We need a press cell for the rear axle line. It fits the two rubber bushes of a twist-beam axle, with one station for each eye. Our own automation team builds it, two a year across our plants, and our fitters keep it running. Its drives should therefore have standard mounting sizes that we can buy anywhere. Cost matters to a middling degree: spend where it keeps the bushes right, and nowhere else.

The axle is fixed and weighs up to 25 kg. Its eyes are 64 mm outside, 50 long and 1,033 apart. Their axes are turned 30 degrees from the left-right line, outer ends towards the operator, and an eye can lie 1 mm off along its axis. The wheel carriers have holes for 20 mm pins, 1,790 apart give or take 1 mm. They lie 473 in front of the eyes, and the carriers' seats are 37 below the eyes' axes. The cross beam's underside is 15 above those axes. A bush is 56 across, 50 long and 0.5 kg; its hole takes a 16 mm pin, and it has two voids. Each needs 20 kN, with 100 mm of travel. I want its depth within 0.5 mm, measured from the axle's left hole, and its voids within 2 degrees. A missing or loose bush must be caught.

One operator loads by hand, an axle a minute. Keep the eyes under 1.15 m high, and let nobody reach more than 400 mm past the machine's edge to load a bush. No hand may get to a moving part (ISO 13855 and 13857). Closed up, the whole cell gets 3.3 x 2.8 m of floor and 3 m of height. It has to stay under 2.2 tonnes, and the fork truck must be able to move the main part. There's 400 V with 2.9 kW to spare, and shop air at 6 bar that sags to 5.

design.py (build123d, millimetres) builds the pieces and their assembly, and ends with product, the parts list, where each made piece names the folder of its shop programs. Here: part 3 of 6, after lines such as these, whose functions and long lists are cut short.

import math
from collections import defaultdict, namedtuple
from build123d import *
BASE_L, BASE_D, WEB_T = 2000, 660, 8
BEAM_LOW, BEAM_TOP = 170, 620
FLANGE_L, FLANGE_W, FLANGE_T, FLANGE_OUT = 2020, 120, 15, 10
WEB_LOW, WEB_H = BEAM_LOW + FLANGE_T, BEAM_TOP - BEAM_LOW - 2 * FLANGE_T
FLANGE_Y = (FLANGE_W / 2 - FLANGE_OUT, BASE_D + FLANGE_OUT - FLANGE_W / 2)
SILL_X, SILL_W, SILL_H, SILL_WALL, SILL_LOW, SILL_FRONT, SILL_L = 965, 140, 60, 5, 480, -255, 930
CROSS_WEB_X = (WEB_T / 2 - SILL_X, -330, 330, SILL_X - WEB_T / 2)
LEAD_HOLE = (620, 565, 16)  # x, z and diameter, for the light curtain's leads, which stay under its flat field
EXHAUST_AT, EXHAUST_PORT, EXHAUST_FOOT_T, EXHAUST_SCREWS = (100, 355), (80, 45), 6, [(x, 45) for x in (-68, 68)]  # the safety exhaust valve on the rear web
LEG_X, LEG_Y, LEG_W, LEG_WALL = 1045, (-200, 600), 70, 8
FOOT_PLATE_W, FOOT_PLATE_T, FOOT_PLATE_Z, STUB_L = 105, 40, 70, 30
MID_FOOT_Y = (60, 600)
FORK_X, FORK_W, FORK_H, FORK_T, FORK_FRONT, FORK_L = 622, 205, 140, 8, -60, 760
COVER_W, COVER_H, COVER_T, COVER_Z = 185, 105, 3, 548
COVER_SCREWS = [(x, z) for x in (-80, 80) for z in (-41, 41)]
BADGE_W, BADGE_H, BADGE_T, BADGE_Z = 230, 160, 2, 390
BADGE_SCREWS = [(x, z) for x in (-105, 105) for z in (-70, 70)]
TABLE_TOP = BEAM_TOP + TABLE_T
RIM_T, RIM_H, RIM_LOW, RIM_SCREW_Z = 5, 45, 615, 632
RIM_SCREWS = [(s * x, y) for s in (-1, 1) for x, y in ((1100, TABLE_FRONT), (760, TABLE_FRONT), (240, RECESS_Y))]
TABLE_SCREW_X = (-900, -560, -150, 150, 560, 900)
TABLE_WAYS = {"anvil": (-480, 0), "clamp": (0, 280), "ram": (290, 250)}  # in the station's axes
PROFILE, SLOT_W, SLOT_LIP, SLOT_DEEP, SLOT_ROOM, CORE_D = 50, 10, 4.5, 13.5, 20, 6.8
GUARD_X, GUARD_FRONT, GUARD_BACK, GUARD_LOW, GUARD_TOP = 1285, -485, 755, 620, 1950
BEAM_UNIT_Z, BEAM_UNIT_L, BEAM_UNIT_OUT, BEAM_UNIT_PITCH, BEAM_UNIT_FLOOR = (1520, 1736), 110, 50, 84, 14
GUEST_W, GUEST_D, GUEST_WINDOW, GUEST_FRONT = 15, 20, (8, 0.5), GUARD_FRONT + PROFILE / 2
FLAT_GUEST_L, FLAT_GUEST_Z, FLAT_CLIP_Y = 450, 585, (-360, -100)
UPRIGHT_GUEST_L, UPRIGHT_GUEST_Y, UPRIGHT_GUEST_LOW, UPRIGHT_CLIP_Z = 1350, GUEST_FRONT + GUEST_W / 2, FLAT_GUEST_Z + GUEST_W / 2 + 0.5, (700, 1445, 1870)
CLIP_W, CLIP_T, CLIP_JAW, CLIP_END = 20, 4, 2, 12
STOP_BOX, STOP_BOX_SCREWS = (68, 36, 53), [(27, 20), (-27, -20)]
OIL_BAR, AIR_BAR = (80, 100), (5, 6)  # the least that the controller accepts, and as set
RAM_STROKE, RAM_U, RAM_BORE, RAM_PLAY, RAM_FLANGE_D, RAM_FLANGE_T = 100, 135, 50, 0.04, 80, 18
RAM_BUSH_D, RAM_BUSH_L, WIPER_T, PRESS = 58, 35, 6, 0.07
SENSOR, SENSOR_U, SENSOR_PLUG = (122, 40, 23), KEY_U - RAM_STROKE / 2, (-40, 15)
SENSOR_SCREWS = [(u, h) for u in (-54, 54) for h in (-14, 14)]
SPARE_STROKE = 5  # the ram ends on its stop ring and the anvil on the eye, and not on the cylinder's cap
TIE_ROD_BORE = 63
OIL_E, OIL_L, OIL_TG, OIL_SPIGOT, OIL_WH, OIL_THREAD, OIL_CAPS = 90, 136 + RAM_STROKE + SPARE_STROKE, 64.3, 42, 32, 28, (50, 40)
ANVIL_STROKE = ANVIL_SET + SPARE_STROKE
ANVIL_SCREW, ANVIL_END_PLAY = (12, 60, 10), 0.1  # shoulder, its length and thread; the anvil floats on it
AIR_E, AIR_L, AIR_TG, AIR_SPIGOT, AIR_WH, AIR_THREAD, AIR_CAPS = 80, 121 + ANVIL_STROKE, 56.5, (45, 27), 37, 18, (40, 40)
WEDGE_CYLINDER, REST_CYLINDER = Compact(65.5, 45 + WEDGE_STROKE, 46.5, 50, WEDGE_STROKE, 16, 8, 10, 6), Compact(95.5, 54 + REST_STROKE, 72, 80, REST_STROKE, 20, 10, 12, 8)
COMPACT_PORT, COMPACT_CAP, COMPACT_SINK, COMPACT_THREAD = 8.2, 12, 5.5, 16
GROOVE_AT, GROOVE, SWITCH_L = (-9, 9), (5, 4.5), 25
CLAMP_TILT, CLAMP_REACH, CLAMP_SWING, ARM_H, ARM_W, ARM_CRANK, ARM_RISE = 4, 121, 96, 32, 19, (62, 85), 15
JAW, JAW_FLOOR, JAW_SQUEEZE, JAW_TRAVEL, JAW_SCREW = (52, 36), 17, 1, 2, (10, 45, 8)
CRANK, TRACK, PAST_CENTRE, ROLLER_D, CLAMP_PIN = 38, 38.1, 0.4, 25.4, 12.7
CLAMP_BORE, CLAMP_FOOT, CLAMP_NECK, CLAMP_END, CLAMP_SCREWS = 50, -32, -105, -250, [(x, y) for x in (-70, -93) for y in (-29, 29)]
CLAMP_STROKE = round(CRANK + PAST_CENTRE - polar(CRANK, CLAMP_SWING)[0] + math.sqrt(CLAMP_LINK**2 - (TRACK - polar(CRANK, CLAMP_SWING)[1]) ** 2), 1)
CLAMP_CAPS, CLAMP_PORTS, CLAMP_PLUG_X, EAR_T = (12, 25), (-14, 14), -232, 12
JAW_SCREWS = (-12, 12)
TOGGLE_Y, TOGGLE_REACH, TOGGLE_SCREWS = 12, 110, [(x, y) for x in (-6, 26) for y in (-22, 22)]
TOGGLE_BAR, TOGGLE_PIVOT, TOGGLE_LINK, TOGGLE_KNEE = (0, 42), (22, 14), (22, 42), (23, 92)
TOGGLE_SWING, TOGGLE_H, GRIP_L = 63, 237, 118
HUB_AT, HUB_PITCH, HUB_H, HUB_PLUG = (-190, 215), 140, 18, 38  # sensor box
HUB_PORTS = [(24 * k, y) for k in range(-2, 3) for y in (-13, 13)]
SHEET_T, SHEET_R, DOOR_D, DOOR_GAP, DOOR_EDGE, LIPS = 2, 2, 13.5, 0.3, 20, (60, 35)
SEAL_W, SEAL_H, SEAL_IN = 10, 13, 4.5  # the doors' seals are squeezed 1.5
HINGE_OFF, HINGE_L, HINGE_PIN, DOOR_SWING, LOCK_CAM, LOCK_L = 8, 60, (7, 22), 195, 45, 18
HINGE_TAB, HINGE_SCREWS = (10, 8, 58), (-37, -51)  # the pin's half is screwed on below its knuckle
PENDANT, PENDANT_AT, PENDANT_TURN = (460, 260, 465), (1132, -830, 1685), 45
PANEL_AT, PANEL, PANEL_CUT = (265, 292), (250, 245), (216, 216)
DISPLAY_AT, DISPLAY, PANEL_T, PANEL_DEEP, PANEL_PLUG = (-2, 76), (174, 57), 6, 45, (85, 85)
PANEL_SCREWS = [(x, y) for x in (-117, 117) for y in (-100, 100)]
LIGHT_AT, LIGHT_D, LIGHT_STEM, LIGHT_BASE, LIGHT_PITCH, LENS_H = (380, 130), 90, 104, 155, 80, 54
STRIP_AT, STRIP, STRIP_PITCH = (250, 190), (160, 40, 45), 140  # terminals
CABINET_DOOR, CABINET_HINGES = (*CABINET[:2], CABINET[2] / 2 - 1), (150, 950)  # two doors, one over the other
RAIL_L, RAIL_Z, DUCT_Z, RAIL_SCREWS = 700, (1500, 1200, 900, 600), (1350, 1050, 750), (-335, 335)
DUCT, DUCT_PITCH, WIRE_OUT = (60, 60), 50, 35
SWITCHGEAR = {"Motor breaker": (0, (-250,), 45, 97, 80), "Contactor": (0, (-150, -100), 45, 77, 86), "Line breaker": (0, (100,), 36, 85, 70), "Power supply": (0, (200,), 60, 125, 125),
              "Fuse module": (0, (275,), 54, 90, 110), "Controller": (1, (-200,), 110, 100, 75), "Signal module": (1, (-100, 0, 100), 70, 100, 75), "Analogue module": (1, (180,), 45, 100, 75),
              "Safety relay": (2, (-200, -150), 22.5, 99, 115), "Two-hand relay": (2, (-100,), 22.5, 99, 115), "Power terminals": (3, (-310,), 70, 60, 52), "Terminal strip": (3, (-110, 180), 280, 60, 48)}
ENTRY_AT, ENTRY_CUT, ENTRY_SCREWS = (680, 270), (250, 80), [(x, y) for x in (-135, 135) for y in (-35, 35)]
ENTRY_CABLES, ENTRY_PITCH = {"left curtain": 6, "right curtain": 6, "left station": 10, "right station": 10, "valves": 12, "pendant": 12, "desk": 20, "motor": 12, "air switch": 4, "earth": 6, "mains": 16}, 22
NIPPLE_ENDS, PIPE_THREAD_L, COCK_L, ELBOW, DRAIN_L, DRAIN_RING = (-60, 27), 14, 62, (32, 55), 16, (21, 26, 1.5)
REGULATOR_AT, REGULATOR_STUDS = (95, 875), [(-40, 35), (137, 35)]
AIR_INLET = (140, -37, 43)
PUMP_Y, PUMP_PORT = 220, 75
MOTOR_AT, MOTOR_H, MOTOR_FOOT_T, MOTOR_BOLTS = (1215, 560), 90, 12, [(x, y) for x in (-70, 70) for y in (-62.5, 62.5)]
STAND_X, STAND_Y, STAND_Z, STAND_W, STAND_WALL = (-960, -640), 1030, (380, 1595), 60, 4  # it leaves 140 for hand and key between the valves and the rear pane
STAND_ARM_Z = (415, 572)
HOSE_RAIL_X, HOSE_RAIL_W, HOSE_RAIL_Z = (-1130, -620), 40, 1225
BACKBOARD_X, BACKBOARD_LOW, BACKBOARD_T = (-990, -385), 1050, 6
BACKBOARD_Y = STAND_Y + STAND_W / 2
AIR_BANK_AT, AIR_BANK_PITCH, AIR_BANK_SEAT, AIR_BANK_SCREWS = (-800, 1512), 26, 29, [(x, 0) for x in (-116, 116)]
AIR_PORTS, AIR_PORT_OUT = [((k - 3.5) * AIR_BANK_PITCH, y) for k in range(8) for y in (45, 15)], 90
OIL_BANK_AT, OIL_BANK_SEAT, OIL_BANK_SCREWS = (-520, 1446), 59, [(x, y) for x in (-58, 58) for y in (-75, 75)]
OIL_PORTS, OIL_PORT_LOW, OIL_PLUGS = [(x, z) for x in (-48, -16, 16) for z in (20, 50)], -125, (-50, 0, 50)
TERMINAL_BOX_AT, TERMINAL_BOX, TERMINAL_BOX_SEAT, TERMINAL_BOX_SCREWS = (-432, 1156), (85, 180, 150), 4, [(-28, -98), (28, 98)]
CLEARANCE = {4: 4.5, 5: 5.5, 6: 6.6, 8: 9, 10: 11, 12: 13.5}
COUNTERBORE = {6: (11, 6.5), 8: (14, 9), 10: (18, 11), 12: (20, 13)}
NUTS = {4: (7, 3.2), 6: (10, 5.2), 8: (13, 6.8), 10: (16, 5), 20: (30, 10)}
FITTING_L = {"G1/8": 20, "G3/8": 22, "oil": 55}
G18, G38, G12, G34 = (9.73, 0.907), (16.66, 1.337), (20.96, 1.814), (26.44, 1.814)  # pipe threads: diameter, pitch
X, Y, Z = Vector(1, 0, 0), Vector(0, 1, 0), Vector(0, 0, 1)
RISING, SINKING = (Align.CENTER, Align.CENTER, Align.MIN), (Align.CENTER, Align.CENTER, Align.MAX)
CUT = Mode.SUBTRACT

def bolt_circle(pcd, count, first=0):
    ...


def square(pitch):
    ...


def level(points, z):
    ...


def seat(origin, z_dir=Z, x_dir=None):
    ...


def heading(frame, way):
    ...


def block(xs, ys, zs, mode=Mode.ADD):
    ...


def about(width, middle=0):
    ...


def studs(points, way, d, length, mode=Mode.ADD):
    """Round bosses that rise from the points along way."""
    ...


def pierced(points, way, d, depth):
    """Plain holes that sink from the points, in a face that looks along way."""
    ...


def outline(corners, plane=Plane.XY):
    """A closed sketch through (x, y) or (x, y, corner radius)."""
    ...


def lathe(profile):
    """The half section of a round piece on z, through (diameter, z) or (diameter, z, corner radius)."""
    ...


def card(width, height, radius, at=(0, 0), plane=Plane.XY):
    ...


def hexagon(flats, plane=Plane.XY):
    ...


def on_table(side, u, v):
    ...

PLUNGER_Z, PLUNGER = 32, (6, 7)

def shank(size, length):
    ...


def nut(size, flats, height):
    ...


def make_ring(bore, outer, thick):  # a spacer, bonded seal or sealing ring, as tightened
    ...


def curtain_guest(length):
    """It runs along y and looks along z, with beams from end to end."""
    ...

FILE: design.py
def make_flat_guest():
    return curtain_guest(FLAT_GUEST_L)


def guest_clip(reach):
    """Its jaws grip a guest at x = 0, and its foot reaches to a slot of the guard."""
    jaws = about(GUEST_W + 2 * CLIP_JAW)
    with BuildPart() as clip:
        block((jaws[0], reach + CLIP_END), about(CLIP_W), (0, CLIP_T))
        block(jaws, about(CLIP_W), (CLIP_T, CLIP_T + GUEST_D))
        block(about(GUEST_W), about(CLIP_W), (CLIP_T, CLIP_T + GUEST_D), CUT)
        pierced([(reach, 0)], -Z, CLEARANCE[6], CLIP_T)
    return clip.part


def make_upright_clip():
    return guest_clip(UPRIGHT_GUEST_Y - GUARD_FRONT)


def make_flat_clip():
    return guest_clip(GUARD_LOW + PROFILE / 2 - FLAT_GUEST_Z)


def make_beam_unit():
    with BuildPart() as unit:
        extrude(card(44, BEAM_UNIT_L, 4), BEAM_UNIT_OUT)
        pierced([(0, y) for y in about(BEAM_UNIT_PITCH)], -Z, CLEARANCE[6], BEAM_UNIT_FLOOR)
        pierced([(0, y, BEAM_UNIT_OUT) for y in about(BEAM_UNIT_PITCH)], Z, 14, BEAM_UNIT_OUT - BEAM_UNIT_FLOOR)
        pierced([(0, 0, BEAM_UNIT_OUT)], Z, 20, 2)  # lens
    return unit.part


def make_stop_box():
    width, base, _ = STOP_BOX
    with BuildPart() as box:
        extrude(card(width, width, 6), base)
        pierced(STOP_BOX_SCREWS, -Z, CLEARANCE[4], 4)
        pierced(level(STOP_BOX_SCREWS, base), Z, 9, base - 4)
        extrude(hexagon(22, Plane.YZ.offset(width / 2).shift_origin((width / 2, 0, 16))), 18)  # gland
    return box.part


def make_stop_lid():
    width, base, height = STOP_BOX
    with BuildPart() as lid:
        extrude(card(width, width, 6, plane=Plane.XY.offset(base)), height - base)
        fillet(lid.faces().sort_by(Axis.Z)[-1].edges(), 3)
    return lid.part


def mushroom(head, height):
    """A button's collar and head above z = 0, from its rim to the axis."""
    return [(30, 0), (30, 11), (22, 11), (22, height - 18), (head, height - 16), (head, height - 6), (0.75 * head, height - 2), (0, height)]


def make_stop_head():
    with BuildPart() as head:
        revolve(lathe([(0, 0)] + mushroom(46, 39)), Axis.Z)
    return head.part


# ======== Bought: cylinders ========
def port_at(caps, length):
    return caps[0] / 2, length - caps[1] / 2


def ported(side, bore, places, ends, thread, deep):
    """Two ports in the -y face, each drilled through to its end of the bore."""
    for z, end in zip(places, ends):
        pierced([(0, -side / 2, z)], -Y, thread[0], deep)
        pierced([(0, -side / 2, z)], -Y, 5, (side - bore) / 2 + 8)
        studs([(0, 5 - bore / 2, z)], Z * (end - z), 5, abs(end - z), CUT)


def tie_rod_body(side, length, caps, pitch, screw, wall, spigot, rod, port):
    """The front face lies on z = 0 and the rod leaves toward -z."""
    with BuildPart() as body:
        extrude(card(side, side, 5), caps[0])
        extrude(card(side, side, 5, plane=Plane.XY.offset(length - caps[1])), caps[1])
        studs([(0, 0, -spigot[1])], Z, spigot[0], spigot[1])
        studs([(0, 0, 0)], Z, TIE_ROD_BORE + 2 * wall, length)
        studs(square(pitch), Z, screw, length + 1.5 * screw)
        for corner in square(pitch):
            extrude(hexagon(1.5 * screw + 1, Plane((*corner, length))), screw)
        pierced(square(pitch), -Z, screw, 22)
        studs([(0, 0, caps[0])], Z, TIE_ROD_BORE, length - sum(caps), CUT)
        studs([(0, 0, caps[0])], -Z, rod + 0.1, caps[0] + spigot[1], CUT)
        ported(side, TIE_ROD_BORE, port_at(caps, length), (caps[0], length - caps[1]), port, 15)
    return body.part


def piston_rod(length, caps, stroke, rod, flats, shoulder, end):
    """end: the half section of the rod's thread, from the axis."""
    crown, back, bore = caps[0] + stroke, length - caps[1], TIE_ROD_BORE - 0.1
    with BuildPart() as piston:
        revolve(lathe(end + [(end[-1][0], -shoulder), (rod, -shoulder), (rod, crown), (bore, crown), (bore, back), (0, back)]), Axis.Z)
        for side in (-1, 1):  # spanner flats
            block(about(rod), (side * flats / 2, side * rod), (-shoulder, 8 - shoulder), CUT)
    return piston.part


def make_press_cylinder():
    return tie_rod_body(OIL_E, OIL_L, OIL_CAPS, OIL_TG, 12, 6.5, (OIL_SPIGOT, 20), 28, G12)


def make_press_piston():
    return piston_rod(OIL_L, OIL_CAPS, RAM_STROKE + SPARE_STROKE, 28, 22, OIL_WH, shank(20, OIL_WH + OIL_THREAD))


def make_anvil_cylinder():
    return tie_rod_body(AIR_E, AIR_L, AIR_CAPS, AIR_TG, 8, 2.5, AIR_SPIGOT, 20, G38)

def make_anvil_piston():
    return piston_rod(AIR_L, AIR_CAPS, ANVIL_STROKE, 20, 17, AIR_WH, [(d, AIR_THREAD - AIR_WH) for d in (0, ANVIL_SCREW[2])])


def make_barrel_switch():  # it lies on the barrel, toward +y
    with BuildPart() as switch:
        block(about(14), (30, 44), about(SWITCH_L))
        Cylinder(34, SWITCH_L, mode=CUT)
    return switch.part


def compact_body(size):
    """The rear face lies on z = 0 and the rod leaves toward +z."""
    side, length, pitch, bore = size[:4]
    with BuildPart() as body:
        extrude(card(side, side, 6.5), length)
        for at in GROOVE_AT:
            block((side / 2 - GROOVE[1], side / 2), about(GROOVE[0], at), (0, length), CUT)
            block((GROOVE[1] - side / 2, -side / 2), about(GROOVE[0], at), (0, length), CUT)
            block(about(GROOVE[0], at), (side / 2 - GROOVE[1], side / 2), (0, length), CUT)
        pierced(square(pitch), -Z, size.screw + 0.6, length)
        pierced(square(pitch), -Z, COUNTERBORE[size.screw][0], COMPACT_SINK)
        studs([(0, 0, COMPACT_CAP)], Z, bore, length - 2 * COMPACT_CAP, CUT)
        pierced([(0, 0, length)], Z, size.rod + 0.1, COMPACT_CAP)
        pierced([(0, 0)], -Z, 12, 2)
        ported(side, bore, (COMPACT_PORT, length - COMPACT_PORT), (COMPACT_CAP, length - COMPACT_CAP), G18, 7)
    return body.part


def compact_rod(size):
    top, crown, bore = size.length + size.rod_out, size.length - COMPACT_CAP - size.stroke, size.bore - 0.1
    with BuildPart() as rod:
        revolve(lathe([(0, COMPACT_CAP), (bore, COMPACT_CAP), (bore, crown), (size.rod, crown), (size.rod, top), (0, top)]), Axis.Z)
        pierced([(0, 0, top)], Z, size.thread, COMPACT_THREAD)
    return rod.part


def make_wedge_cylinder():
    return compact_body(WEDGE_CYLINDER)


def make_wedge_piston():
    return compact_rod(WEDGE_CYLINDER)


def make_rest_cylinder():
    return compact_body(REST_CYLINDER)


def make_rest_piston():
    return compact_rod(REST_CYLINDER)


def make_groove_switch():
    with BuildPart() as switch:
        Box(GROOVE[1], GROOVE[0], SWITCH_L, align=RISING)
    return switch.part


def fitting(thread, deep, flats, length, tube_d):
    with BuildPart() as union:
        revolve(lathe([(0, -deep), (thread[0], -deep), (thread[0], 0), (flats - 1, 0), (flats - 1, length - 1), (flats - 3, length), (0, length)]), Axis.Z)
        extrude(hexagon(flats), 0.35 * length)
        pierced([(0, 0, -deep)], -Z, 5, deep + length)
        pierced([(0, 0, length)], Z, tube_d, length - 8)
    return union.part


def make_small_air_fitting():
    return fitting(G18, 6, 14, FITTING_L["G1/8"], 8)


def make_large_air_fitting():
    return fitting(G38, 9, 19, FITTING_L["G3/8"], 8)


def make_oil_fitting():
    return fitting(G12, 14, 27, FITTING_L["oil"], 14)


def make_ram_wiper():  # its steel case is pressed into the guide's open bore; its lip is drawn free, 0.4 into the ram
    with BuildPart() as wiper:
        revolve(lathe([(RAM_BORE - 0.8, 0), (RAM_BORE + 3, 0), (RAM_BUSH_D + PRESS, 1.5), (RAM_BUSH_D + PRESS, WIPER_T), (RAM_BORE + 2, WIPER_T), (RAM_BORE, 2)]), Axis.Z)
    return wiper.part


def make_ball_plunger():
    with BuildPart() as plunger:
        Cylinder((PLUNGER[0] + 0.03) / 2, PLUNGER[1], align=SINKING)
        with Locations((0, 0, -0.8)):
            Sphere(2.4)
    return plunger.part


def make_ram_sensor():  # it reads the place of the key's end, which stands out of the plate's slot
    length, width, height = SENSOR
    with BuildPart() as sensor:
        extrude(card(length, width, 3), height)
        studs([(SENSOR_PLUG[0], 0, height)], Z, 12, SENSOR_PLUG[1])
        pierced(SENSOR_SCREWS, -Z, CLEARANCE[4], height)
    return sensor.part


def make_sensor_box():
    with BuildPart() as box:
        extrude(card(HUB_PITCH + 20, 54, 6), HUB_H)
        studs(level(HUB_PORTS, HUB_H), Z, 15, HUB_PLUG)
        studs([(HUB_PITCH / 2 + 10, 0, HUB_H / 2)], X, 15, 15)
        pierced([(x, 0) for x in about(HUB_PITCH)], -Z, CLEARANCE[5], HUB_H)
    return box.part


# ======== Bought: clamps; x forward, z up ========
def pin_along_y(at, d, length, mode=Mode.ADD):
    studs([(at[0], -length / 2, at[1])], Y, d, length, mode)


def link_plate(start, end, width):
    """A bar with round ends between two pins, on the XZ plane."""
    with BuildSketch(Plane.XZ) as plate:
        SlotCenterPoint((Vector(start) + Vector(end)) / 2, end, width)
    return plate.sketch


ROLLER_AT = (CRANK + PAST_CENTRE, TRACK)


def make_clamp_head():
    with BuildPart() as head:
        extrude(outline([(-60, CLAMP_FOOT), (58, CLAMP_FOOT, 15), (58, 62, 8), (-60, 62)], Plane.XZ), 30, both=True)
        block((CLAMP_NECK, -60), about(40), (CLAMP_FOOT, 62))
        block((CLAMP_NECK, -60), about(76), (CLAMP_FOOT, CLAMP_FOOT + EAR_T))
        block((-56, 58), about(33), (-20, 62), CUT)
        block((-56, 52), about(54), about(ROLLER_D + 0.1, TRACK), CUT)  # the rollers' tracks
        pin_along_y((0, 0), 16, 64)
        studs([(CLAMP_NECK, 0, TRACK)], X, 18.1, -56 - CLAMP_NECK, CUT)
        pierced(level(CLAMP_SCREWS, CLAMP_FOOT), -Z, CLEARANCE[8], EAR_T)
    return head.part


def make_clamp_barrel():
    with BuildPart() as barrel:
        extrude(card(72, 72, 8, (0, TRACK), Plane.YZ.offset(CLAMP_END)), CLAMP_NECK - CLAMP_END)
        studs([(CLAMP_END + CLAMP_CAPS[1], 0, TRACK)], X, CLAMP_BORE, CLAMP_NECK - CLAMP_END - sum(CLAMP_CAPS), CUT)
        pierced([(CLAMP_NECK, 0, TRACK)], X, 18.1, CLAMP_CAPS[0])
        pierced([(CLAMP_END, y, TRACK) for y in CLAMP_PORTS], -X, G18[0], 8)
        studs([(CLAMP_PLUG_X, 0, TRACK - 36)], -Z, 15, 30)  # plug of its two end switches
    return barrel.part


def make_clamp_piston():  # with its cross shaft and rollers
    crown = CLAMP_NECK - CLAMP_CAPS[0]
    with BuildPart() as piston:
        studs([(crown, 0, TRACK)], -X, CLAMP_BORE - 0.1, CLAMP_NECK - CLAMP_END - sum(CLAMP_CAPS) - CLAMP_STROKE)
        studs([(crown, 0, TRACK)], X, 18, ROLLER_AT[0] - crown)
        pin_along_y(ROLLER_AT, 24, ARM_W)
        pin_along_y(ROLLER_AT, CLAMP_PIN, 40)
        for side in (-1, 1):
            studs([(ROLLER_AT[0], side * 16.6, TRACK)], Y * side, ROLLER_D, 10.3)
    return piston.part


def make_clamp_link():
    with BuildPart() as link:
        extrude(link_plate((CRANK, 0), ROLLER_AT, 22), 16.3, both=True)
        block((0, 60), about(ARM_W + 0.4), (-20, 60), CUT)
        pin_along_y((CRANK, 0), CLAMP_PIN, 30)
        pin_along_y(ROLLER_AT, CLAMP_PIN + 0.06, 40, CUT)
    return link.part


def make_clamp_arm():
    half, end = ARM_H / 2, CLAMP_REACH + JAW[0] / 2
    upper = [(0, half), (ARM_CRANK[0], half), (ARM_CRANK[1], half + ARM_RISE), (end, half + ARM_RISE)]
    with BuildPart() as arm:
        extrude(outline(upper + [(x, z - ARM_H) for x, z in upper[::-1]], Plane.XZ), ARM_W / 2, both=True)
        pin_along_y((0, 0), ARM_H, 32.8)
        pin_along_y((0, 0), 16.06, 40, CUT)
        pin_along_y((CRANK, 0), CLAMP_PIN + 0.06, 40, CUT)
        pierced([(CLAMP_REACH + x, 0, half + ARM_RISE) for x in JAW_SCREWS], Z, JAW_SCREW[0] + 0.1, ARM_H)
    return arm.part


def make_toggle_base():
    with BuildPart() as base:
        extrude(outline([(-14, 0), (36, 0), (36, 26), (12, 26), (8, 49, 5), (-8, 49, 5), (-14, 20)], Plane.XZ), 6.2, both=True)
        block((-14, 36), about(6.2), (3, 60), CUT)
        extrude(card(50, 56, 4, (11, 0)), 3)
        pin_along_y(TOGGLE_BAR, 6, 12.4)
        pin_along_y(TOGGLE_PIVOT, 6, 20)
        with Locations((TOGGLE_PIVOT[0], 0, TOGGLE_PIVOT[1])):  # lugs that stop the handle, shut and open
            with Locations((10.5, 0, 9), Rot(0, -TOGGLE_SWING, 0) * Pos(-10.5, 0, 17)):
                Box(5, 18.8, 6)
        pierced(TOGGLE_SCREWS, -Z, CLEARANCE[6], 3)
    return base.part


def make_toggle_bar():
    height = TOGGLE_BAR[1]
    with BuildPart() as bar:
        extrude(link_plate(TOGGLE_BAR, (TOGGLE_REACH + 8, height), 16), 3, both=True)
        pin_along_y(TOGGLE_BAR, 6.06, 6, CUT)
        pin_along_y(TOGGLE_LINK, 6.06, 6, CUT)
        studs([(TOGGLE_REACH, 0, 6)], Z, 8, height + 22)  # spindle, with its pad and nuts
        studs([(TOGGLE_REACH, 0, 6)], Z, 20, 12)
        for z in (height - 14, height + 8):
            extrude(hexagon(13, Plane((TOGGLE_REACH, 0, z))), 6)
    return bar.part


def make_toggle_link():
    with BuildPart() as link:
        extrude(link_plate(TOGGLE_LINK, TOGGLE_KNEE, 14), 6.2, both=True)
        block((0, 40), about(6.2), (30, 105), CUT)
        pin_along_y(TOGGLE_LINK, 6, 12.4)
        pin_along_y(TOGGLE_KNEE, 6.06, 14, CUT)
    return link.part


def make_toggle_handle():
    x, low = TOGGLE_PIVOT[0], TOGGLE_H - GRIP_L
    with BuildPart() as handle:
        extrude(link_plate(TOGGLE_PIVOT, (x, low - 8), 16), 9.4, both=True)
        block(about(20, x), about(12.6), (0, TOGGLE_KNEE[1] + 10), CUT)
        block(about(16, x), about(6), (low - 10, TOGGLE_H - 15))
        pin_along_y(TOGGLE_KNEE, 6, 21)
        pin_along_y(TOGGLE_PIVOT, 6.06, 20, CUT)
    return handle.part


def make_toggle_grip():
    x, low = TOGGLE_PIVOT[0], TOGGLE_H - GRIP_L
    with BuildPart() as grip:
        for rise, thick, wide in ((0, 24, 30), (25, 26, 38), (70, 28, 44), (105, 26, 36), (GRIP_L, 18, 22)):
            with BuildSketch(Plane((x, 0, low + rise))):
                Ellipse(thick / 2, wide / 2)
        loft()
        block(about(16, x), about(6), (low, TOGGLE_H - 15), CUT)
    return grip.part


# ======== Bought: controls; z out of the face that carries them, y up ========
def make_hinge_pin():  # its back lies on the housing, toward +y
    width, thick, length = HINGE_TAB
    with BuildPart() as half:
        Cylinder(6, HINGE_L / 2, align=SINKING)
        extrude(outline([(-5.5, 2), (5.5, 2), (5, HINGE_OFF), (-5, HINGE_OFF)]), HINGE_L / 2, dir=-Z)
        block(about(width), (HINGE_OFF - thick, HINGE_OFF), (-length, 0))
        pierced([(0, HINGE_OFF, z) for z in HINGE_SCREWS], Y, CLEARANCE[4], thick)
        Cylinder(HINGE_PIN[0] / 2, HINGE_PIN[1], align=RISING)
    return half.part


def make_hinge_socket():  # its back is welded to the door, toward -x
    with BuildPart() as half:
        Cylinder(6, HINGE_L / 2, align=RISING)
        extrude(outline([(-2, -5.5), (-2, 5.5), (-HINGE_OFF, 5.5), (-HINGE_OFF, -2)]), HINGE_L / 2, dir=Z)
        pierced([(0, 0)], -Z, HINGE_PIN[0] + 0.1, HINGE_PIN[1] + 1)
    return half.part


def make_lock_barrel():
    with BuildPart() as barrel:
        revolve(lathe([(13.1, -LOCK_L), (19, -LOCK_L), (19, 0), (32, 0), (32, 3), (28, 6), (17, 6), (17, 2), (13.1, 2)]), Axis.Z)
        for side in (-1, 1):
            block(about(20), (side * 8, side * 10), (-LOCK_L, 0), CUT)
    return barrel.part


def make_lock_plug():
    with BuildPart() as plug:
        revolve(lathe([(0, -LOCK_L - 0.1), (13, -LOCK_L - 0.1), (13, 2), (16.8, 2), (16.8, 6), (0, 6)]), Axis.Z)
        block(about(8), about(8), (-LOCK_L - 3, 0))
        block(about(2), about(9), (0, 6), CUT)  # keyway
    return plug.part


def make_lock_cam():
    with BuildPart() as cam:
        back, land = Plane.XY.offset(-LOCK_L - 0.1), Plane.XY.offset(-DOOR_D - SHEET_T)
        extrude(card(LOCK_CAM + 9, 20, 1, ((9 - LOCK_CAM) / 2, 0), back), -2)
        nose = lambda tip, half, plane: outline([(tip, -half), (12 - LOCK_CAM, -half), (12 - LOCK_CAM, half), (tip, half)], plane)
        loft([nose(-LOCK_CAM, 9, back), nose(4 - LOCK_CAM, 2, land)])  # ramps on its flanks and tip draw the door onto its seal
        block(about(8), about(8), (-LOCK_L - 3, 0), CUT)
    return cam.part


def make_lock_nut():
    return nut(19, 22, 3)


def door_seal(size):
    """A frame of soft channel section, in its door's axes; it is drawn free."""
    width, height = size[0] - LIPS[0], size[2]
    inset = lambda by, z: card(width - 2 * by, height - 2 * by, SEAL_IN + SEAL_W + 2 - by, (width / 2, height / 2), Plane.XY.offset(SHEET_T + z))
    with BuildPart() as seal:
        extrude(inset(SEAL_IN, 0), SEAL_H)
        extrude(inset(SEAL_IN + SEAL_W, 0), SEAL_H, mode=CUT)
        extrude(inset(SEAL_IN + 2, 2), SEAL_H - 6, mode=CUT)
    return seal.part


def make_cabinet_seal():
    return door_seal(CABINET_DOOR)


def make_pendant_seal():
    return door_seal(PENDANT)


def key_mat(keys, size, xs, ys):
    with BuildPart() as mat:
        block(xs, ys, (2, 3))
        with BuildSketch(Plane.XY.offset(3)):
            with Locations(*keys):
                RectangleRounded(*size, 2)
        extrude(amount=PANEL_T - 2)
    return mat.part


def make_function_keys():
    return key_mat([(DISPLAY_AT[0] + 22 * (k - 3.5), y) for k in range(8) for y in (32, 6, -20)], (14, 15), about(DISPLAY[0], DISPLAY_AT[0]), (-30, 42))


def make_number_keys():
    digits = [(x, y) for x in (-100, -80, -60) for y in (-58, -78, -98)]
    return key_mat(digits + [(x - 3, y - 78) for x, y in bolt_circle(40, 4)] + [(x, y) for x in (50, 72, 100) for y in (-58, -90)], (13, 13), (-110, 110), (-108, -48))


def make_display():
    with BuildPart() as display:
        extrude(card(DISPLAY[0] + 4, DISPLAY[1] + 4, 2, DISPLAY_AT, Plane.XY.offset(2)), 2.5)
    return display.part


def make_operator_panel():
    with BuildPart() as panel:
        extrude(card(*PANEL, 6), PANEL_T)
        extrude(card(PANEL_CUT[0] - 2, PANEL_CUT[1] - 2, 3), -PANEL_DEEP)
        studs(PANEL_SCREWS, -Z, 4, 10)
        studs([(*PANEL_PLUG, -PANEL_DEEP)], -Z, 20, 20)
        extrude(card(*DISPLAY, 2, DISPLAY_AT, Plane.XY.offset(PANEL_T)), -2, mode=CUT)
        add([make_display(), make_function_keys(), make_number_keys()], mode=CUT)
    return panel.part


BARREL = [(0, -14), (22, -14), (22, 0)]  # of a device for a 22 mm hole


def make_button_holder():
    with BuildPart() as holder:
        extrude(card(34, 66, 4, (0, 14)), 2)
        extrude(card(24, 22, 1, (0, 33), Plane.XY.offset(1)), 1, mode=CUT)
        revolve(lathe(BARREL + [(32, 0), (32, 10), (30, 11), (26, 11), (26, 6), (0, 6)]), Axis.Z)
    return holder.part


def make_button_label():
    with BuildPart() as label:
        extrude(card(24, 22, 1, (0, 33), Plane.XY.offset(1)), 1)
    return label.part


def make_button_cap():
    with BuildPart() as cap:
        revolve(lathe([(0, 6), (26, 6), (26, 13), (23, 14.5), (0, 15)]), Axis.Z)
    return cap.part


def make_selector():
    with BuildPart() as knob:
        studs([(0, 0, 6)], Z, 26, 7)
        extrude(card(8, 28, 3, plane=Plane.XY.offset(13)), 14)
    return knob.part


def make_contact_block():  # with the nut that holds the device
    with BuildPart() as contacts:
        extrude(card(30, 42, 3), -50)
        pierced([(0, 0)], Z, 22, 14)
    return contacts.part


def make_palm_button():
    with BuildPart() as button:
        revolve(lathe(BARREL + mushroom(56, 32)), Axis.Z)
    return button.part


def make_desk_stop():
    with BuildPart() as button:
        revolve(lathe(BARREL + [(d, z + 1.5) for d, z in [(22, 0)] + mushroom(52, 40)]), Axis.Z)
    return button.part


def make_stop_collar():
    with BuildPart() as collar:
        revolve(lathe([(22, 0), (80, 0), (80, 1.5), (22, 1.5)]), Axis.Z)
    return collar.part


def make_isolator_handle():
    with BuildPart() as handle:
        revolve(lathe(BARREL + [(64, 0), (64, 14), (0, 14)]), Axis.Z)
        extrude(card(14, 62, 5, plane=Plane.XY.offset(14)), 18)
    return handle.part


def make_isolator():
    with BuildPart() as switch:
        extrude(card(56, 72, 3), -70)
        pierced([(0, 0)], Z, 22, 14)
    return switch.part


def lens_heights():
    return [LIGHT_STEM + LIGHT_BASE + k * LIGHT_PITCH for k in range(3)]


def make_stack_light():
    top = lens_heights()[-1] + LIGHT_PITCH + 6
    tiers = [p for z in lens_heights() for p in ((LIGHT_D, z), (60, z), (60, z + LENS_H), (LIGHT_D, z + LENS_H))]
    with BuildPart() as light:
        revolve(lathe(BARREL + [(LIGHT_D, 0), (LIGHT_D, 4), (34, 10), (30, 14), (30, LIGHT_STEM), (LIGHT_D - 8, LIGHT_STEM), (LIGHT_D - 4, LIGHT_STEM + 4), (LIGHT_D - 4, tiers[0][1] - 28), (LIGHT_D, tiers[0][1] - 26)]
                      + tiers + [(LIGHT_D, top - 6), (LIGHT_D - 12, top), (0, top)]), Axis.Z)
    return light.part


def make_lens():
    with BuildPart() as lens:
        revolve(lathe([(60, 0), (LIGHT_D, 0), (LIGHT_D, LENS_H), (60, LENS_H)]), Axis.Z)
    return lens.part


def make_light_nut():
    return nut(22, 30, 6)


def make_cable_gland():
    with BuildPart() as gland:
        revolve(lathe([(13, -10), (20, -10), (20, 0), (23, 0), (23, 22), (17, 27), (13, 27)]), Axis.Z)
        extrude(hexagon(25), 7)
        pierced([(0, 0)], -Z, 13, 7)
    return gland.part


def make_gland_nut():
    return nut(20, 26, 6)


def make_pendant_terminals():
    with BuildPart() as strip:
        Box(*STRIP, align=RISING)
        pierced([(x, 0) for x in about(STRIP_PITCH)], -Z, 5, 10)
        with Locations((0, 0, STRIP[2])):
            with GridLocations(10, 26, 15, 2):
                Cylinder(2.5, 4, align=SINKING, mode=CUT)
    return strip.part


def make_conduit_fitting():
    with BuildPart() as union:
        extrude(hexagon(30), 8)
        revolve(lathe([(0, -8), (20, -8), (20, 0), (28, 0), (28, 30), (0, 30)]), Axis.Z)
        pierced([(0, 0, -8)], -Z, 15, 38)
    return union.part


def entry_holes():
    return {name: ((k - len(ENTRY_CABLES) // 2) * ENTRY_PITCH, 0) for k, name in enumerate(ENTRY_CABLES)}


def make_entry_plate():
    with BuildPart() as plate:
        extrude(card(ENTRY_CUT[0] + 44, ENTRY_CUT[1] + 20, 8), 10)
        pierced(ENTRY_SCREWS, -Z, CLEARANCE[6], 10)
        for name, at in entry_holes().items():
            pierced([at], -Z, ENTRY_CABLES[name] + 0.5, 10)
    return plate.part


def make_din_rail():  # EN 60715, 35 x 7.5
    half = [(13.5, 0), (13.5, 6.5), (17.5, 6.5), (17.5, 7.5), (12.5, 7.5), (12.5, 1)]
    with BuildPart() as rail:
        extrude(outline(half + [(-y, z) for y, z in half[::-1]], Plane.YZ), RAIL_L / 2, both=True)
        pierced([(x, 0) for x in RAIL_SCREWS], -Z, CLEARANCE[5], 1)
    return rail.part


def make_wiring_duct():
    with BuildPart() as duct:
        block(about(RAIL_L), about(DUCT[0]), (0, DUCT[1]))
        block(about(RAIL_L), about(DUCT[0] - 4), (2, DUCT[1]), CUT)
        with Locations((0, 0, 12)):
            with GridLocations(DUCT_PITCH, 0, RAIL_L // DUCT_PITCH - 1, 1):
                Box(16, DUCT[0], DUCT[1], align=RISING, mode=CUT)
        pierced([(x, 0) for x in RAIL_SCREWS], -Z, CLEARANCE[5], 2)
    return duct.part


def make_duct_cover():
    with BuildPart() as cover:
        block(about(RAIL_L), about(DUCT[0] + 3), (DUCT[1] - 5, DUCT[1] + 1.5))
        block(about(RAIL_L), about(DUCT[0]), (DUCT[1] - 5, DUCT[1]), CUT)
    return cover.part


def make_switchgear(name):  # it clips on the rail's flanges
    width, height, depth = SWITCHGEAR[name][2:]
    half = [(17.5, 7.5), (17.5, 6.5), (16.9, 6.5), (17.5, 3), (19, 3), (19, 7.5), (height / 2, 7.5), (height / 2, 0.75 * depth + 7.5), (0.3 * height, 0.75 * depth + 7.5), (0.3 * height, depth + 7.5)]
    with BuildPart() as unit:
        extrude(outline(half + [(-y, z) for y, z in half[::-1]], Plane.YZ), width / 2, both=True)
        with Locations((0, 0, 0.75 * depth + 7.5)):  # terminal screws
            with GridLocations(width / (width // 11), 0.8 * height, int(width // 11), 2):
                Cylinder(2.5, 4, align=SINKING, mode=CUT)
    return unit.part


# ======== Bought: power pack and valves ========
def make_motor_pump():  # IEC 90L on its feet, with bell housing and gear pump
    with BuildPart() as unit:
        studs([(0, -185, MOTOR_H)], Y, 174, 75)
        fillet(unit.edges().filter_by(GeomType.CIRCLE).sort_by(Axis.Y)[0], 20)
        with BuildSketch(Plane.XZ.offset(110)):  # finned frame
            with Locations((0, MOTOR_H)):
                Circle(72)
                with PolarLocations(76, 24):
                    Rectangle(18, 4)
        extrude(amount=-210)
        studs([(0, 100, MOTOR_H)], Y, 160, 14)
        studs([(0, 100, MOTOR_H)], Y, 110, PUMP_Y - 140)
        extrude(card(90, 100, 15, (0, MOTOR_H), Plane.XZ.offset(40 - PUMP_Y)), -80)
        studs([(0, PUMP_Y, MOTOR_H)], X, 34, PUMP_PORT)
        studs([(0, PUMP_Y, MOTOR_H)], -X, 24, PUMP_PORT)
        block(about(170), about(156), (0, MOTOR_FOOT_T))
        block(about(90), about(156), (MOTOR_FOOT_T, 40))
        extrude(card(100, 100, 10, plane=Plane.XY.offset(MOTOR_H + 60)), 70)
        studs([(0, 50, MOTOR_H + 108)], Y, 24, 25)
        pierced(MOTOR_BOLTS, -Z, 10, MOTOR_FOOT_T)
    return unit.part


def make_filler():
    with BuildPart() as cap:
        revolve(lathe([(0, -150), (5, -150), (5, -12), (G12[0], -12), (G12[0], 0), (42, 0), (42, 18), (36, 22), (0, 22)]), Axis.Z)
    return cap.part


def make_return_filter():
    with BuildPart() as head:
        revolve(lathe([(0, -400), (18, -400), (18, -12), (G12[0], -12), (G12[0], 0), (60, 0), (60, 40), (50, 46), (0, 46)]), Axis.Z)
        studs([(0, 0, 24)], -X, 24, 50)
    return head.part


def make_suction_nipple():  # G3/4 at both ends
    with BuildPart() as nipple:
        revolve(lathe([(d, z) for d, ends in ((G34[0], NIPPLE_ENDS), (19, NIPPLE_ENDS[::-1])) for z in ends]), Axis.Z)
    return nipple.part


def make_strainer():  # its gauze is drawn as a closed wall
    with BuildPart() as strainer:
        revolve(lathe([(G34[0], 0), (32, 0), (32, 12), (46, 12), (46, 100), (0, 100), (0, 98), (42, 98), (42, PIPE_THREAD_L + 2), (G34[0], PIPE_THREAD_L + 2)]), Axis.Z)
    return strainer.part


def make_suction_valve():  # the ball is left out; the stem leaves toward +x
    with BuildPart() as valve:
        extrude(hexagon(32), COCK_L / 2, both=True)
        studs([(0, 0, -16)], Z, 40, 32)
        studs([(0, 0, 0)], X, 18, 32)
        pierced([(0, 0, -COCK_L / 2)], -Z, 19, COCK_L)
        for way in (Z, -Z):
            pierced([way * (COCK_L / 2)], way, G34[0], PIPE_THREAD_L + 1)
        pierced([(32, 0, 0)], X, 10.1, 18)
    return valve.part


def make_suction_lever():  # open, along the pipe
    with BuildPart() as lever:
        studs([(14, 0, 0)], X, 10, 32)
        extrude(card(18, 101, 6, (0, -41.5), Plane.YZ.offset(42)), 3)
    return lever.part


def make_suction_elbow():  # its hose tail looks toward -x
    drop, reach = ELBOW
    with BuildPart() as elbow:
        studs([(0, 0, PIPE_THREAD_L)], -Z, G34[0], PIPE_THREAD_L + drop + 14)
        extrude(hexagon(30), -10)
        studs([(0, 0, -drop)], -X, 22, reach)
        pierced([(0, 0, PIPE_THREAD_L)], Z, 18, PIPE_THREAD_L + drop + 10)
        studs([(0, 0, -drop)], -X, 17, reach, CUT)
    return elbow.part


def make_drain_socket():  # G1/2, under the floor, so that the tank runs dry
    return make_ring(G12[0], 30, DRAIN_L)


def make_drain_plug():  # DIN 908
    with BuildPart() as plug:
        revolve(lathe(shank(G12[0], PIPE_THREAD_L) + [(G12[0], 0), (DRAIN_RING[1], 0), (DRAIN_RING[1], 4), (0, 4)]), Axis.Z)
        extrude(hexagon(10, Plane.XY.offset(4)), -8, mode=CUT)
    return plug.part


def make_regulator_strap():
    with BuildPart() as strap:
        extrude(card(REGULATOR_STUDS[1][0] - REGULATOR_STUDS[0][0] + 20, 20, 4, (Vector(REGULATOR_STUDS[0]) + Vector(REGULATOR_STUDS[1])) / 2), 3)
        pierced(REGULATOR_STUDS, -Z, 8, 3)
    return strap.part


def make_filter_regulator():
    with BuildPart() as unit:
        extrude(card(56, 84, 5, (0, 3), Plane.XY.offset(3)), 70)
        studs([(0, 45, 43)], Y, 40, 40)  # bonnet, knob and bowl
        studs([(0, 85, 43)], Y, 36, 30)
        studs([(0, -39, 43)], -Y, 44, 48)
        with Locations(seat((0, -87, 43), -Y)):
            Cone(22, 8, 22, align=RISING)
        studs([(0, -5, 73)], Z, 52, 24)  # gauge
        pierced([(0, -5, 97)], Z, 44, 3)
        studs([(0, -7, 43)], X, 50, 45)
        studs([(0, -7, 43)], -X, 20, 44)
        studs([(0, 60, 43)], X, 20, 52)  # pressure switch
    return unit.part


def make_lockout_valve():
    with BuildPart() as valve:
        studs([(45, -7, 43)], X, 76, 82)
        fillet(valve.edges().filter_by(GeomType.CIRCLE), 6)
        studs([(127, -7, 43)], X, 20, 22)  # inlet elbow
        studs([AIR_INLET], Y, 14, 30)
    return valve.part


def make_exhaust_valve():  # two spools in series, each with its coil and position switch
    reach, out = EXHAUST_PORT
    with BuildPart() as valve:
        extrude(card(156, 30, 4, (0, EXHAUST_SCREWS[0][1])), EXHAUST_FOOT_T)
        extrude(card(110, 130, 6), 2 * out)
        studs([(-reach, 0, out)], X, 22, 2 * reach)  # inlet and outlet
        studs([(x, 65, out) for x in (-32, 32)], Y, 30, 40)  # coils
        studs([(0, 65, out)], Y, 15, 30)  # plug
        studs([(0, -65, out)], -Y, 50, 85)  # silencer
        pierced(EXHAUST_SCREWS, -Z, CLEARANCE[6], EXHAUST_FOOT_T)
    return valve.part


def make_air_valves():
    with BuildPart() as bank:
        extrude(card(250, 120, 4), 35)
        with Locations(*[(x, 0, 35) for x, _ in AIR_PORTS[::2]]):
            Box(AIR_BANK_PITCH - 2, 116, AIR_PORT_OUT - 55, align=RISING)
        studs(level(AIR_PORTS, AIR_PORT_OUT), -Z, 14, 20)
        studs([(x, -60, 18) for x in (-100, 100)], -Y, 20, 25)  # air inlet and plug
        pierced(AIR_BANK_SCREWS, -Z, CLEARANCE[6], AIR_BANK_SEAT)
        pierced(level(AIR_BANK_SCREWS, AIR_BANK_SEAT), -Z, COUNTERBORE[6][0], 35 - AIR_BANK_SEAT)
    return bank.part


def make_oil_valves():  # manifold with relief, unloading and blocking valves, and for each ram a 4/3 valve on a pilot-operated check
    with BuildPart() as bank:
        extrude(card(140, 180, 3), 70)
        for x in (-25, 25):
            block(about(46, x), about(70), (70, 160))
            studs([(x, -90, 136)], Y, 42, 180)
        studs([(x, OIL_PORT_LOW, z) for x, z in OIL_PORTS], Y, 22, 40)
        studs([(70, y, 35) for y in OIL_PLUGS], X, 24, 22)  # the coils' plug and two pressure transducers
        studs([(-20, 90, 35)], Y, 36, 50)  # the blocking valve's coil and position switch
        studs([(30, 90, 35)], Y, 19, 25)  # the relief valve's screw
        pierced(OIL_BANK_SCREWS, -Z, CLEARANCE[6], OIL_BANK_SEAT)
        pierced(level(OIL_BANK_SCREWS, OIL_BANK_SEAT), -Z, COUNTERBORE[6][0], 70 - OIL_BANK_SEAT)
    return bank.part


def make_terminal_box():  # its lid is on the open side of the stand, toward +x
    width, height, depth = TERMINAL_BOX
    with BuildPart() as box:
        extrude(card(width, height, 6), depth)
        extrude(card(width - 8, height + 38, 5), TERMINAL_BOX_SEAT)
        studs([(0, height / 2, z) for z in (45, 85)], Y, 22, 22)
        studs([(0, -height / 2, z) for z in (60, 110)], -Y, 24, 22)
        lid = Plane.YZ.offset(width / 2)
        extrude(card(height - 14, depth - 14, 6, (0, depth / 2), lid), 3)
        pierced([(width / 2 + 3, y, depth / 2 + z) for y in about(height - 30) for z in about(depth - 30)], X, 8, 2)  # its screws
        pierced(TERMINAL_BOX_SCREWS, -Z, CLEARANCE[6], TERMINAL_BOX_SEAT)
    return box.part


# ======== Assembly ========
PLACES, BODIES, GROUPS = defaultdict(list), defaultdict(list, frame=[]), []
JOINS, JOINTS, STOPS, LOOPS, SPRINGS, DRIVES, TOOLS, CABLES = [], [], [], [], [], [], [], []
SEATS = []  # the fixed pads on which the axle lies
SIDES = {"left": -1, "right": 1}


def listed(vector, digits=3):
    return [round(v, digits) + 0 for v in Vector(vector)]


def place(name, frames, body=None):
    """Sets copies of a piece and gives their names."""
    copies = []
    for frame in frames:
        PLACES[name].append(frame)
        copies.append(f"{name}-{len(PLACES[name])}")
    if body:
        BODIES[body] += copies
    return copies


def join(kind, ones, others):
    JOINS.extend([a, b, kind] for a in ones for b in others)


def join_each(kind, ones, others):
    JOINS.extend([a, b, kind] for a, b in zip(ones, others))


def joint(name, kind, on, moves, at, axis, travel, **more):
    JOINTS.append({"name": name, "type": kind, "on": on, "moves": moves, "at": listed(at), "axis": listed(axis, 6), **({"range": [0, travel]} if travel else {}), **more})


def thrust(bore, oil=False):
    """Rated and peak newtons of a piston, less the friction of its seals."""
    return [round(math.pi / 4 * bore**2 * bar / 10 * (0.95 if oil else 0.9), -1) for bar in (OIL_BAR if oil else AIR_BAR)]


def cylinder_axis(name, at, axis, stroke, unit, push, speed, stop=None, brake=False, **more):
    """A slide that a cylinder drives from its rear cap to its front cap, or to a stop between two copies."""
    joint(name, "slide", "frame", name, at, axis, stroke, **more)
    STOPS.extend({"joint": name, "at": end, "between": pair} for end, pair in zip((0, stroke), (unit[::-1], stop or unit[::-1])))
    DRIVES.append({"joint": name, "by": unit, "rated": push[0], "peak": push[1], "speed": speed, "brake": brake})


class Steps(list):
    """An order of assembly; a named one is built aside and put in as one."""

    def __init__(self, name=None):
        super().__init__()
        self.name = name

    def bring(self, copies, way=None, travel=0, **more):
        self.append({"put": list(copies), **({"from": listed(way, 6), "travel": travel} if way is not None else {}), **more})
        return copies

    def put(self, name, frames, way=None, travel=0, body=None, **more):
        return self.bring(place(name, frames, body), way, travel, **more)

    def mount(self, group, way=None, travel=0, **more):
        GROUPS.append({"group": group.name, "steps": list(group)})
        self.bring(["@" + group.name], way, travel, **more)

    def screws(self, kind, size, length, points, way, body=None, deep=0):
        """Screws whose heads bear at the points and look along way; deep: how far down a hole they sit."""
        return self.put(f"{kind} screw M{size}x{length}", [seat(p, way) for p in points], way, length + deep + 15, body)

    def nuts(self, size, points, way, travel=25, body=None):
        return self.put(f"Nut M{size}", [seat(p, way) for p in points], way, travel, body)

    def clinch_nuts(self, size, sheet, points, way, aside):
        """Pressed into the sheet's far face; aside: the move that takes one clear of its flange."""
        join("press", sheet, self.put(f"Clinch nut M{size}", [seat(p, way) for p in points], path=[listed(way * 8), listed(aside)]))

    def earth_stud(self, frame, thick, body=None, ahead=None, behind=None):
        """Stud, lug and nut on a bared spot; frame looks out of the lug's side, and ahead and behind are the ways in."""
        out = heading(frame, Z)
        self.put("Earth stud", [frame * Pos(0, 0, -thick) * Rot(0, 180, 0)], body=body, path=behind or [listed(out * -30)])
        for name, z in (("Earth lug", 0), ("Nut M6", 2)):
            self.put(name, [frame * Pos(0, 0, z)], body=body, path=ahead or [listed(out * 30)])

    def hammer_nuts(self, size, points, out):
        """In an upright slot of the guard, slid in from its top."""
        for at in sorted(points, key=lambda p: p.Z):
            self.put(f"Hammer nut M{size}", [seat(at - out * SLOT_LIP, out, Z)], Z, GUARD_TOP - at.Z + 15)


def run_through(d, corners, bend=None, body="frame", least=0):
    """A cable's way on one body, through the corners, each rounded; least: the smallest radius that a hose bears."""
    corners = [Vector(c) for c in corners]
    legs = [b - a for a, b in zip(corners, corners[1:])]
    ways = [leg.normalized() for leg in legs]
    radii = [max(bend or 4 * d, least)] * (len(ways) - 2) + [max(3.2 * d, least)]
    leads = [0] + [r * math.tan(math.radians(a.get_angle(b) / 2)) for r, a, b in zip(radii, ways, ways[1:])] + [0]
    room = [min(1, 0.98 * leg.length / max(a + b, 1e-6)) for leg, a, b in zip(legs, leads, leads[1:])]
    through = [(corners[0], ways[0])]
    for k in range(1, len(legs)):
        lead = leads[k] * min(room[k - 1], room[k])
        through += [(corners[k] - ways[k - 1] * lead, ways[k - 1]), (corners[k] + ways[k] * lead, ways[k])]
    through.append((corners[-1], ways[-1]))
    return [[body, listed(at, 1), listed(way)] for at, way in through]


def cable(d, finish, *corners, bend=None, body="frame", onward=(), least=0):
    """onward: the rest of its way, beyond a hinge or in a conduit."""
    CABLES.append({"d": d, "finish": finish, "through": run_through(d, corners, bend, body, least) + list(onward)})

def build_base(order):
    front = order.put("Front web", [seat((0, WEB_T, WEB_LOW), -Y, X)])
    cross = order.put("Cross web", [seat((x - WEB_T / 2, 0, WEB_LOW), X, Y) for x in CROSS_WEB_X], Y, 100)
    rear = order.put("Rear web", [seat((0, BASE_D, WEB_LOW), -Y, X)], Y, 100)
    low = order.put("Bottom flange", [Pos(0, y, BEAM_LOW) for y in FLANGE_Y], -Z, 100)
    top = order.put("Top flange", [Pos(0, y, BEAM_TOP - FLANGE_T) for y in FLANGE_Y], Z, 100)
    join("weld", front + rear + low + top, cross)  # MAG fillets throughout
    join_each("weld", 2 * (front + rear), low + top)
    feet = []
    for side in SIDES.values():
        x = side * (SILL_X + SILL_W / 2)
        sill = order.put("Sill", [seat((x, SILL_FRONT, SILL_LOW + SILL_H / 2), Y, -X)], X * side, 200)
        caps = [order.put("Sill cap", [seat((x, y, SILL_LOW + SILL_H / 2), way, X)], way, 50)[0] for y, way in ((SILL_FRONT, -Y), (SILL_FRONT + SILL_L, Y))]
        legs = order.put("Leg", [Location((side * LEG_X, y, FOOT_PLATE_Z + FOOT_PLATE_T), (0, 0, 0 if side > 0 < y else 90)) for y in LEG_Y], -Z, 100)
        feet += [(side * LEG_X, y, FOOT_PLATE_Z) for y in LEG_Y]
        join("weld", sill, front + rear + caps + legs)
        join_each("weld", legs, order.put("Foot plate", [Pos(at) for at in feet[-2:]], -Z, 100))
    stubs = order.put("Stub leg", [Pos(0, y, BEAM_LOW - STUB_L) for y in MID_FOOT_Y], -Z, 100)
    feet += [(0, y, BEAM_LOW - STUB_L - FOOT_PLATE_T) for y in MID_FOOT_Y]
    join_each("weld", stubs + stubs, low + order.put("Foot plate", [Pos(at) for at in feet[-2:]], -Z, 100))
    join("weld", low, order.put("Fork channel", [Pos(side * FORK_X, FORK_FRONT, BEAM_LOW) for side in SIDES.values()], -Z, 100))
    posts = []
    for x in STAND_X:
        arms = order.put("Stand arm", [seat((x, BASE_D, z), Y, -X) for z in STAND_ARM_Z], Y, 100)
        posts += order.put("Stand post", [Pos(x, STAND_Y, STAND_Z[0])], Y, 100)
        join("weld", arms, rear + posts[-1:])
    join("weld", posts, order.put("Hose rail", [seat((HOSE_RAIL_X[0], STAND_Y - (STAND_W + HOSE_RAIL_W) / 2, HOSE_RAIL_Z), X, Y)], -Y, 100))
    join("weld", posts, order.put("Valve panel", [seat((0, BACKBOARD_Y + BACKBOARD_T, BACKBOARD_LOW), -Y, X)], Y, 100))
    for k, (x, y, z) in enumerate(feet):
        foot = Steps(f"foot {k + 1}")
        foot.put("Levelling foot", [Pos(x, y, 0)])
        foot.put("Nut M20", [Pos(x, y, z - NUTS[20][1])], Z, 100)
        order.mount(foot, -Z, 100)
    order.earth_stud(BASE_EARTH_FRAME, WEB_T, behind=[[0, -150, 0], [0, 0, WEB_H]])
    order.put("Web grommet", [seat((side * LEAD_HOLE[0], 0, LEAD_HOLE[1]), -Y) for side in SIDES.values()], -Y, 30)
    order.put("Makers plate", [seat((0, 0, BADGE_Z), -Y, X)], -Y, 50)
    order.screws("Button", 4, 8, [(x, -BADGE_T, BADGE_Z + z) for x, z in BADGE_SCREWS], -Y)
    order.put("Hand-hole cover", [seat((0, 0, COVER_Z), -Y, X)], -Y, 50)
    order.screws("Button", 6, 10, [(x, -COVER_T, COVER_Z + z) for x, z in COVER_SCREWS], -Y)
    order.put("Table", [Pos(0, 0, BEAM_TOP)], Z, 100)
    order.screws("Countersunk", 12, 40, [(x, y, TABLE_TOP) for x in TABLE_SCREW_X for y in FLANGE_Y], Z)
    order.put("Table grommet", [Pos(*on_table(side, *way), TABLE_TOP) for side in SIDES.values() for way in TABLE_WAYS.values()], Z, 50)
    order.put("Rim", [Pos(0, 0, RIM_LOW)], -Y, 400)
    order.screws("Button", 6, 16, [(x, y - RIM_T, RIM_SCREW_Z) for x, y in RIM_SCREWS], -Y)
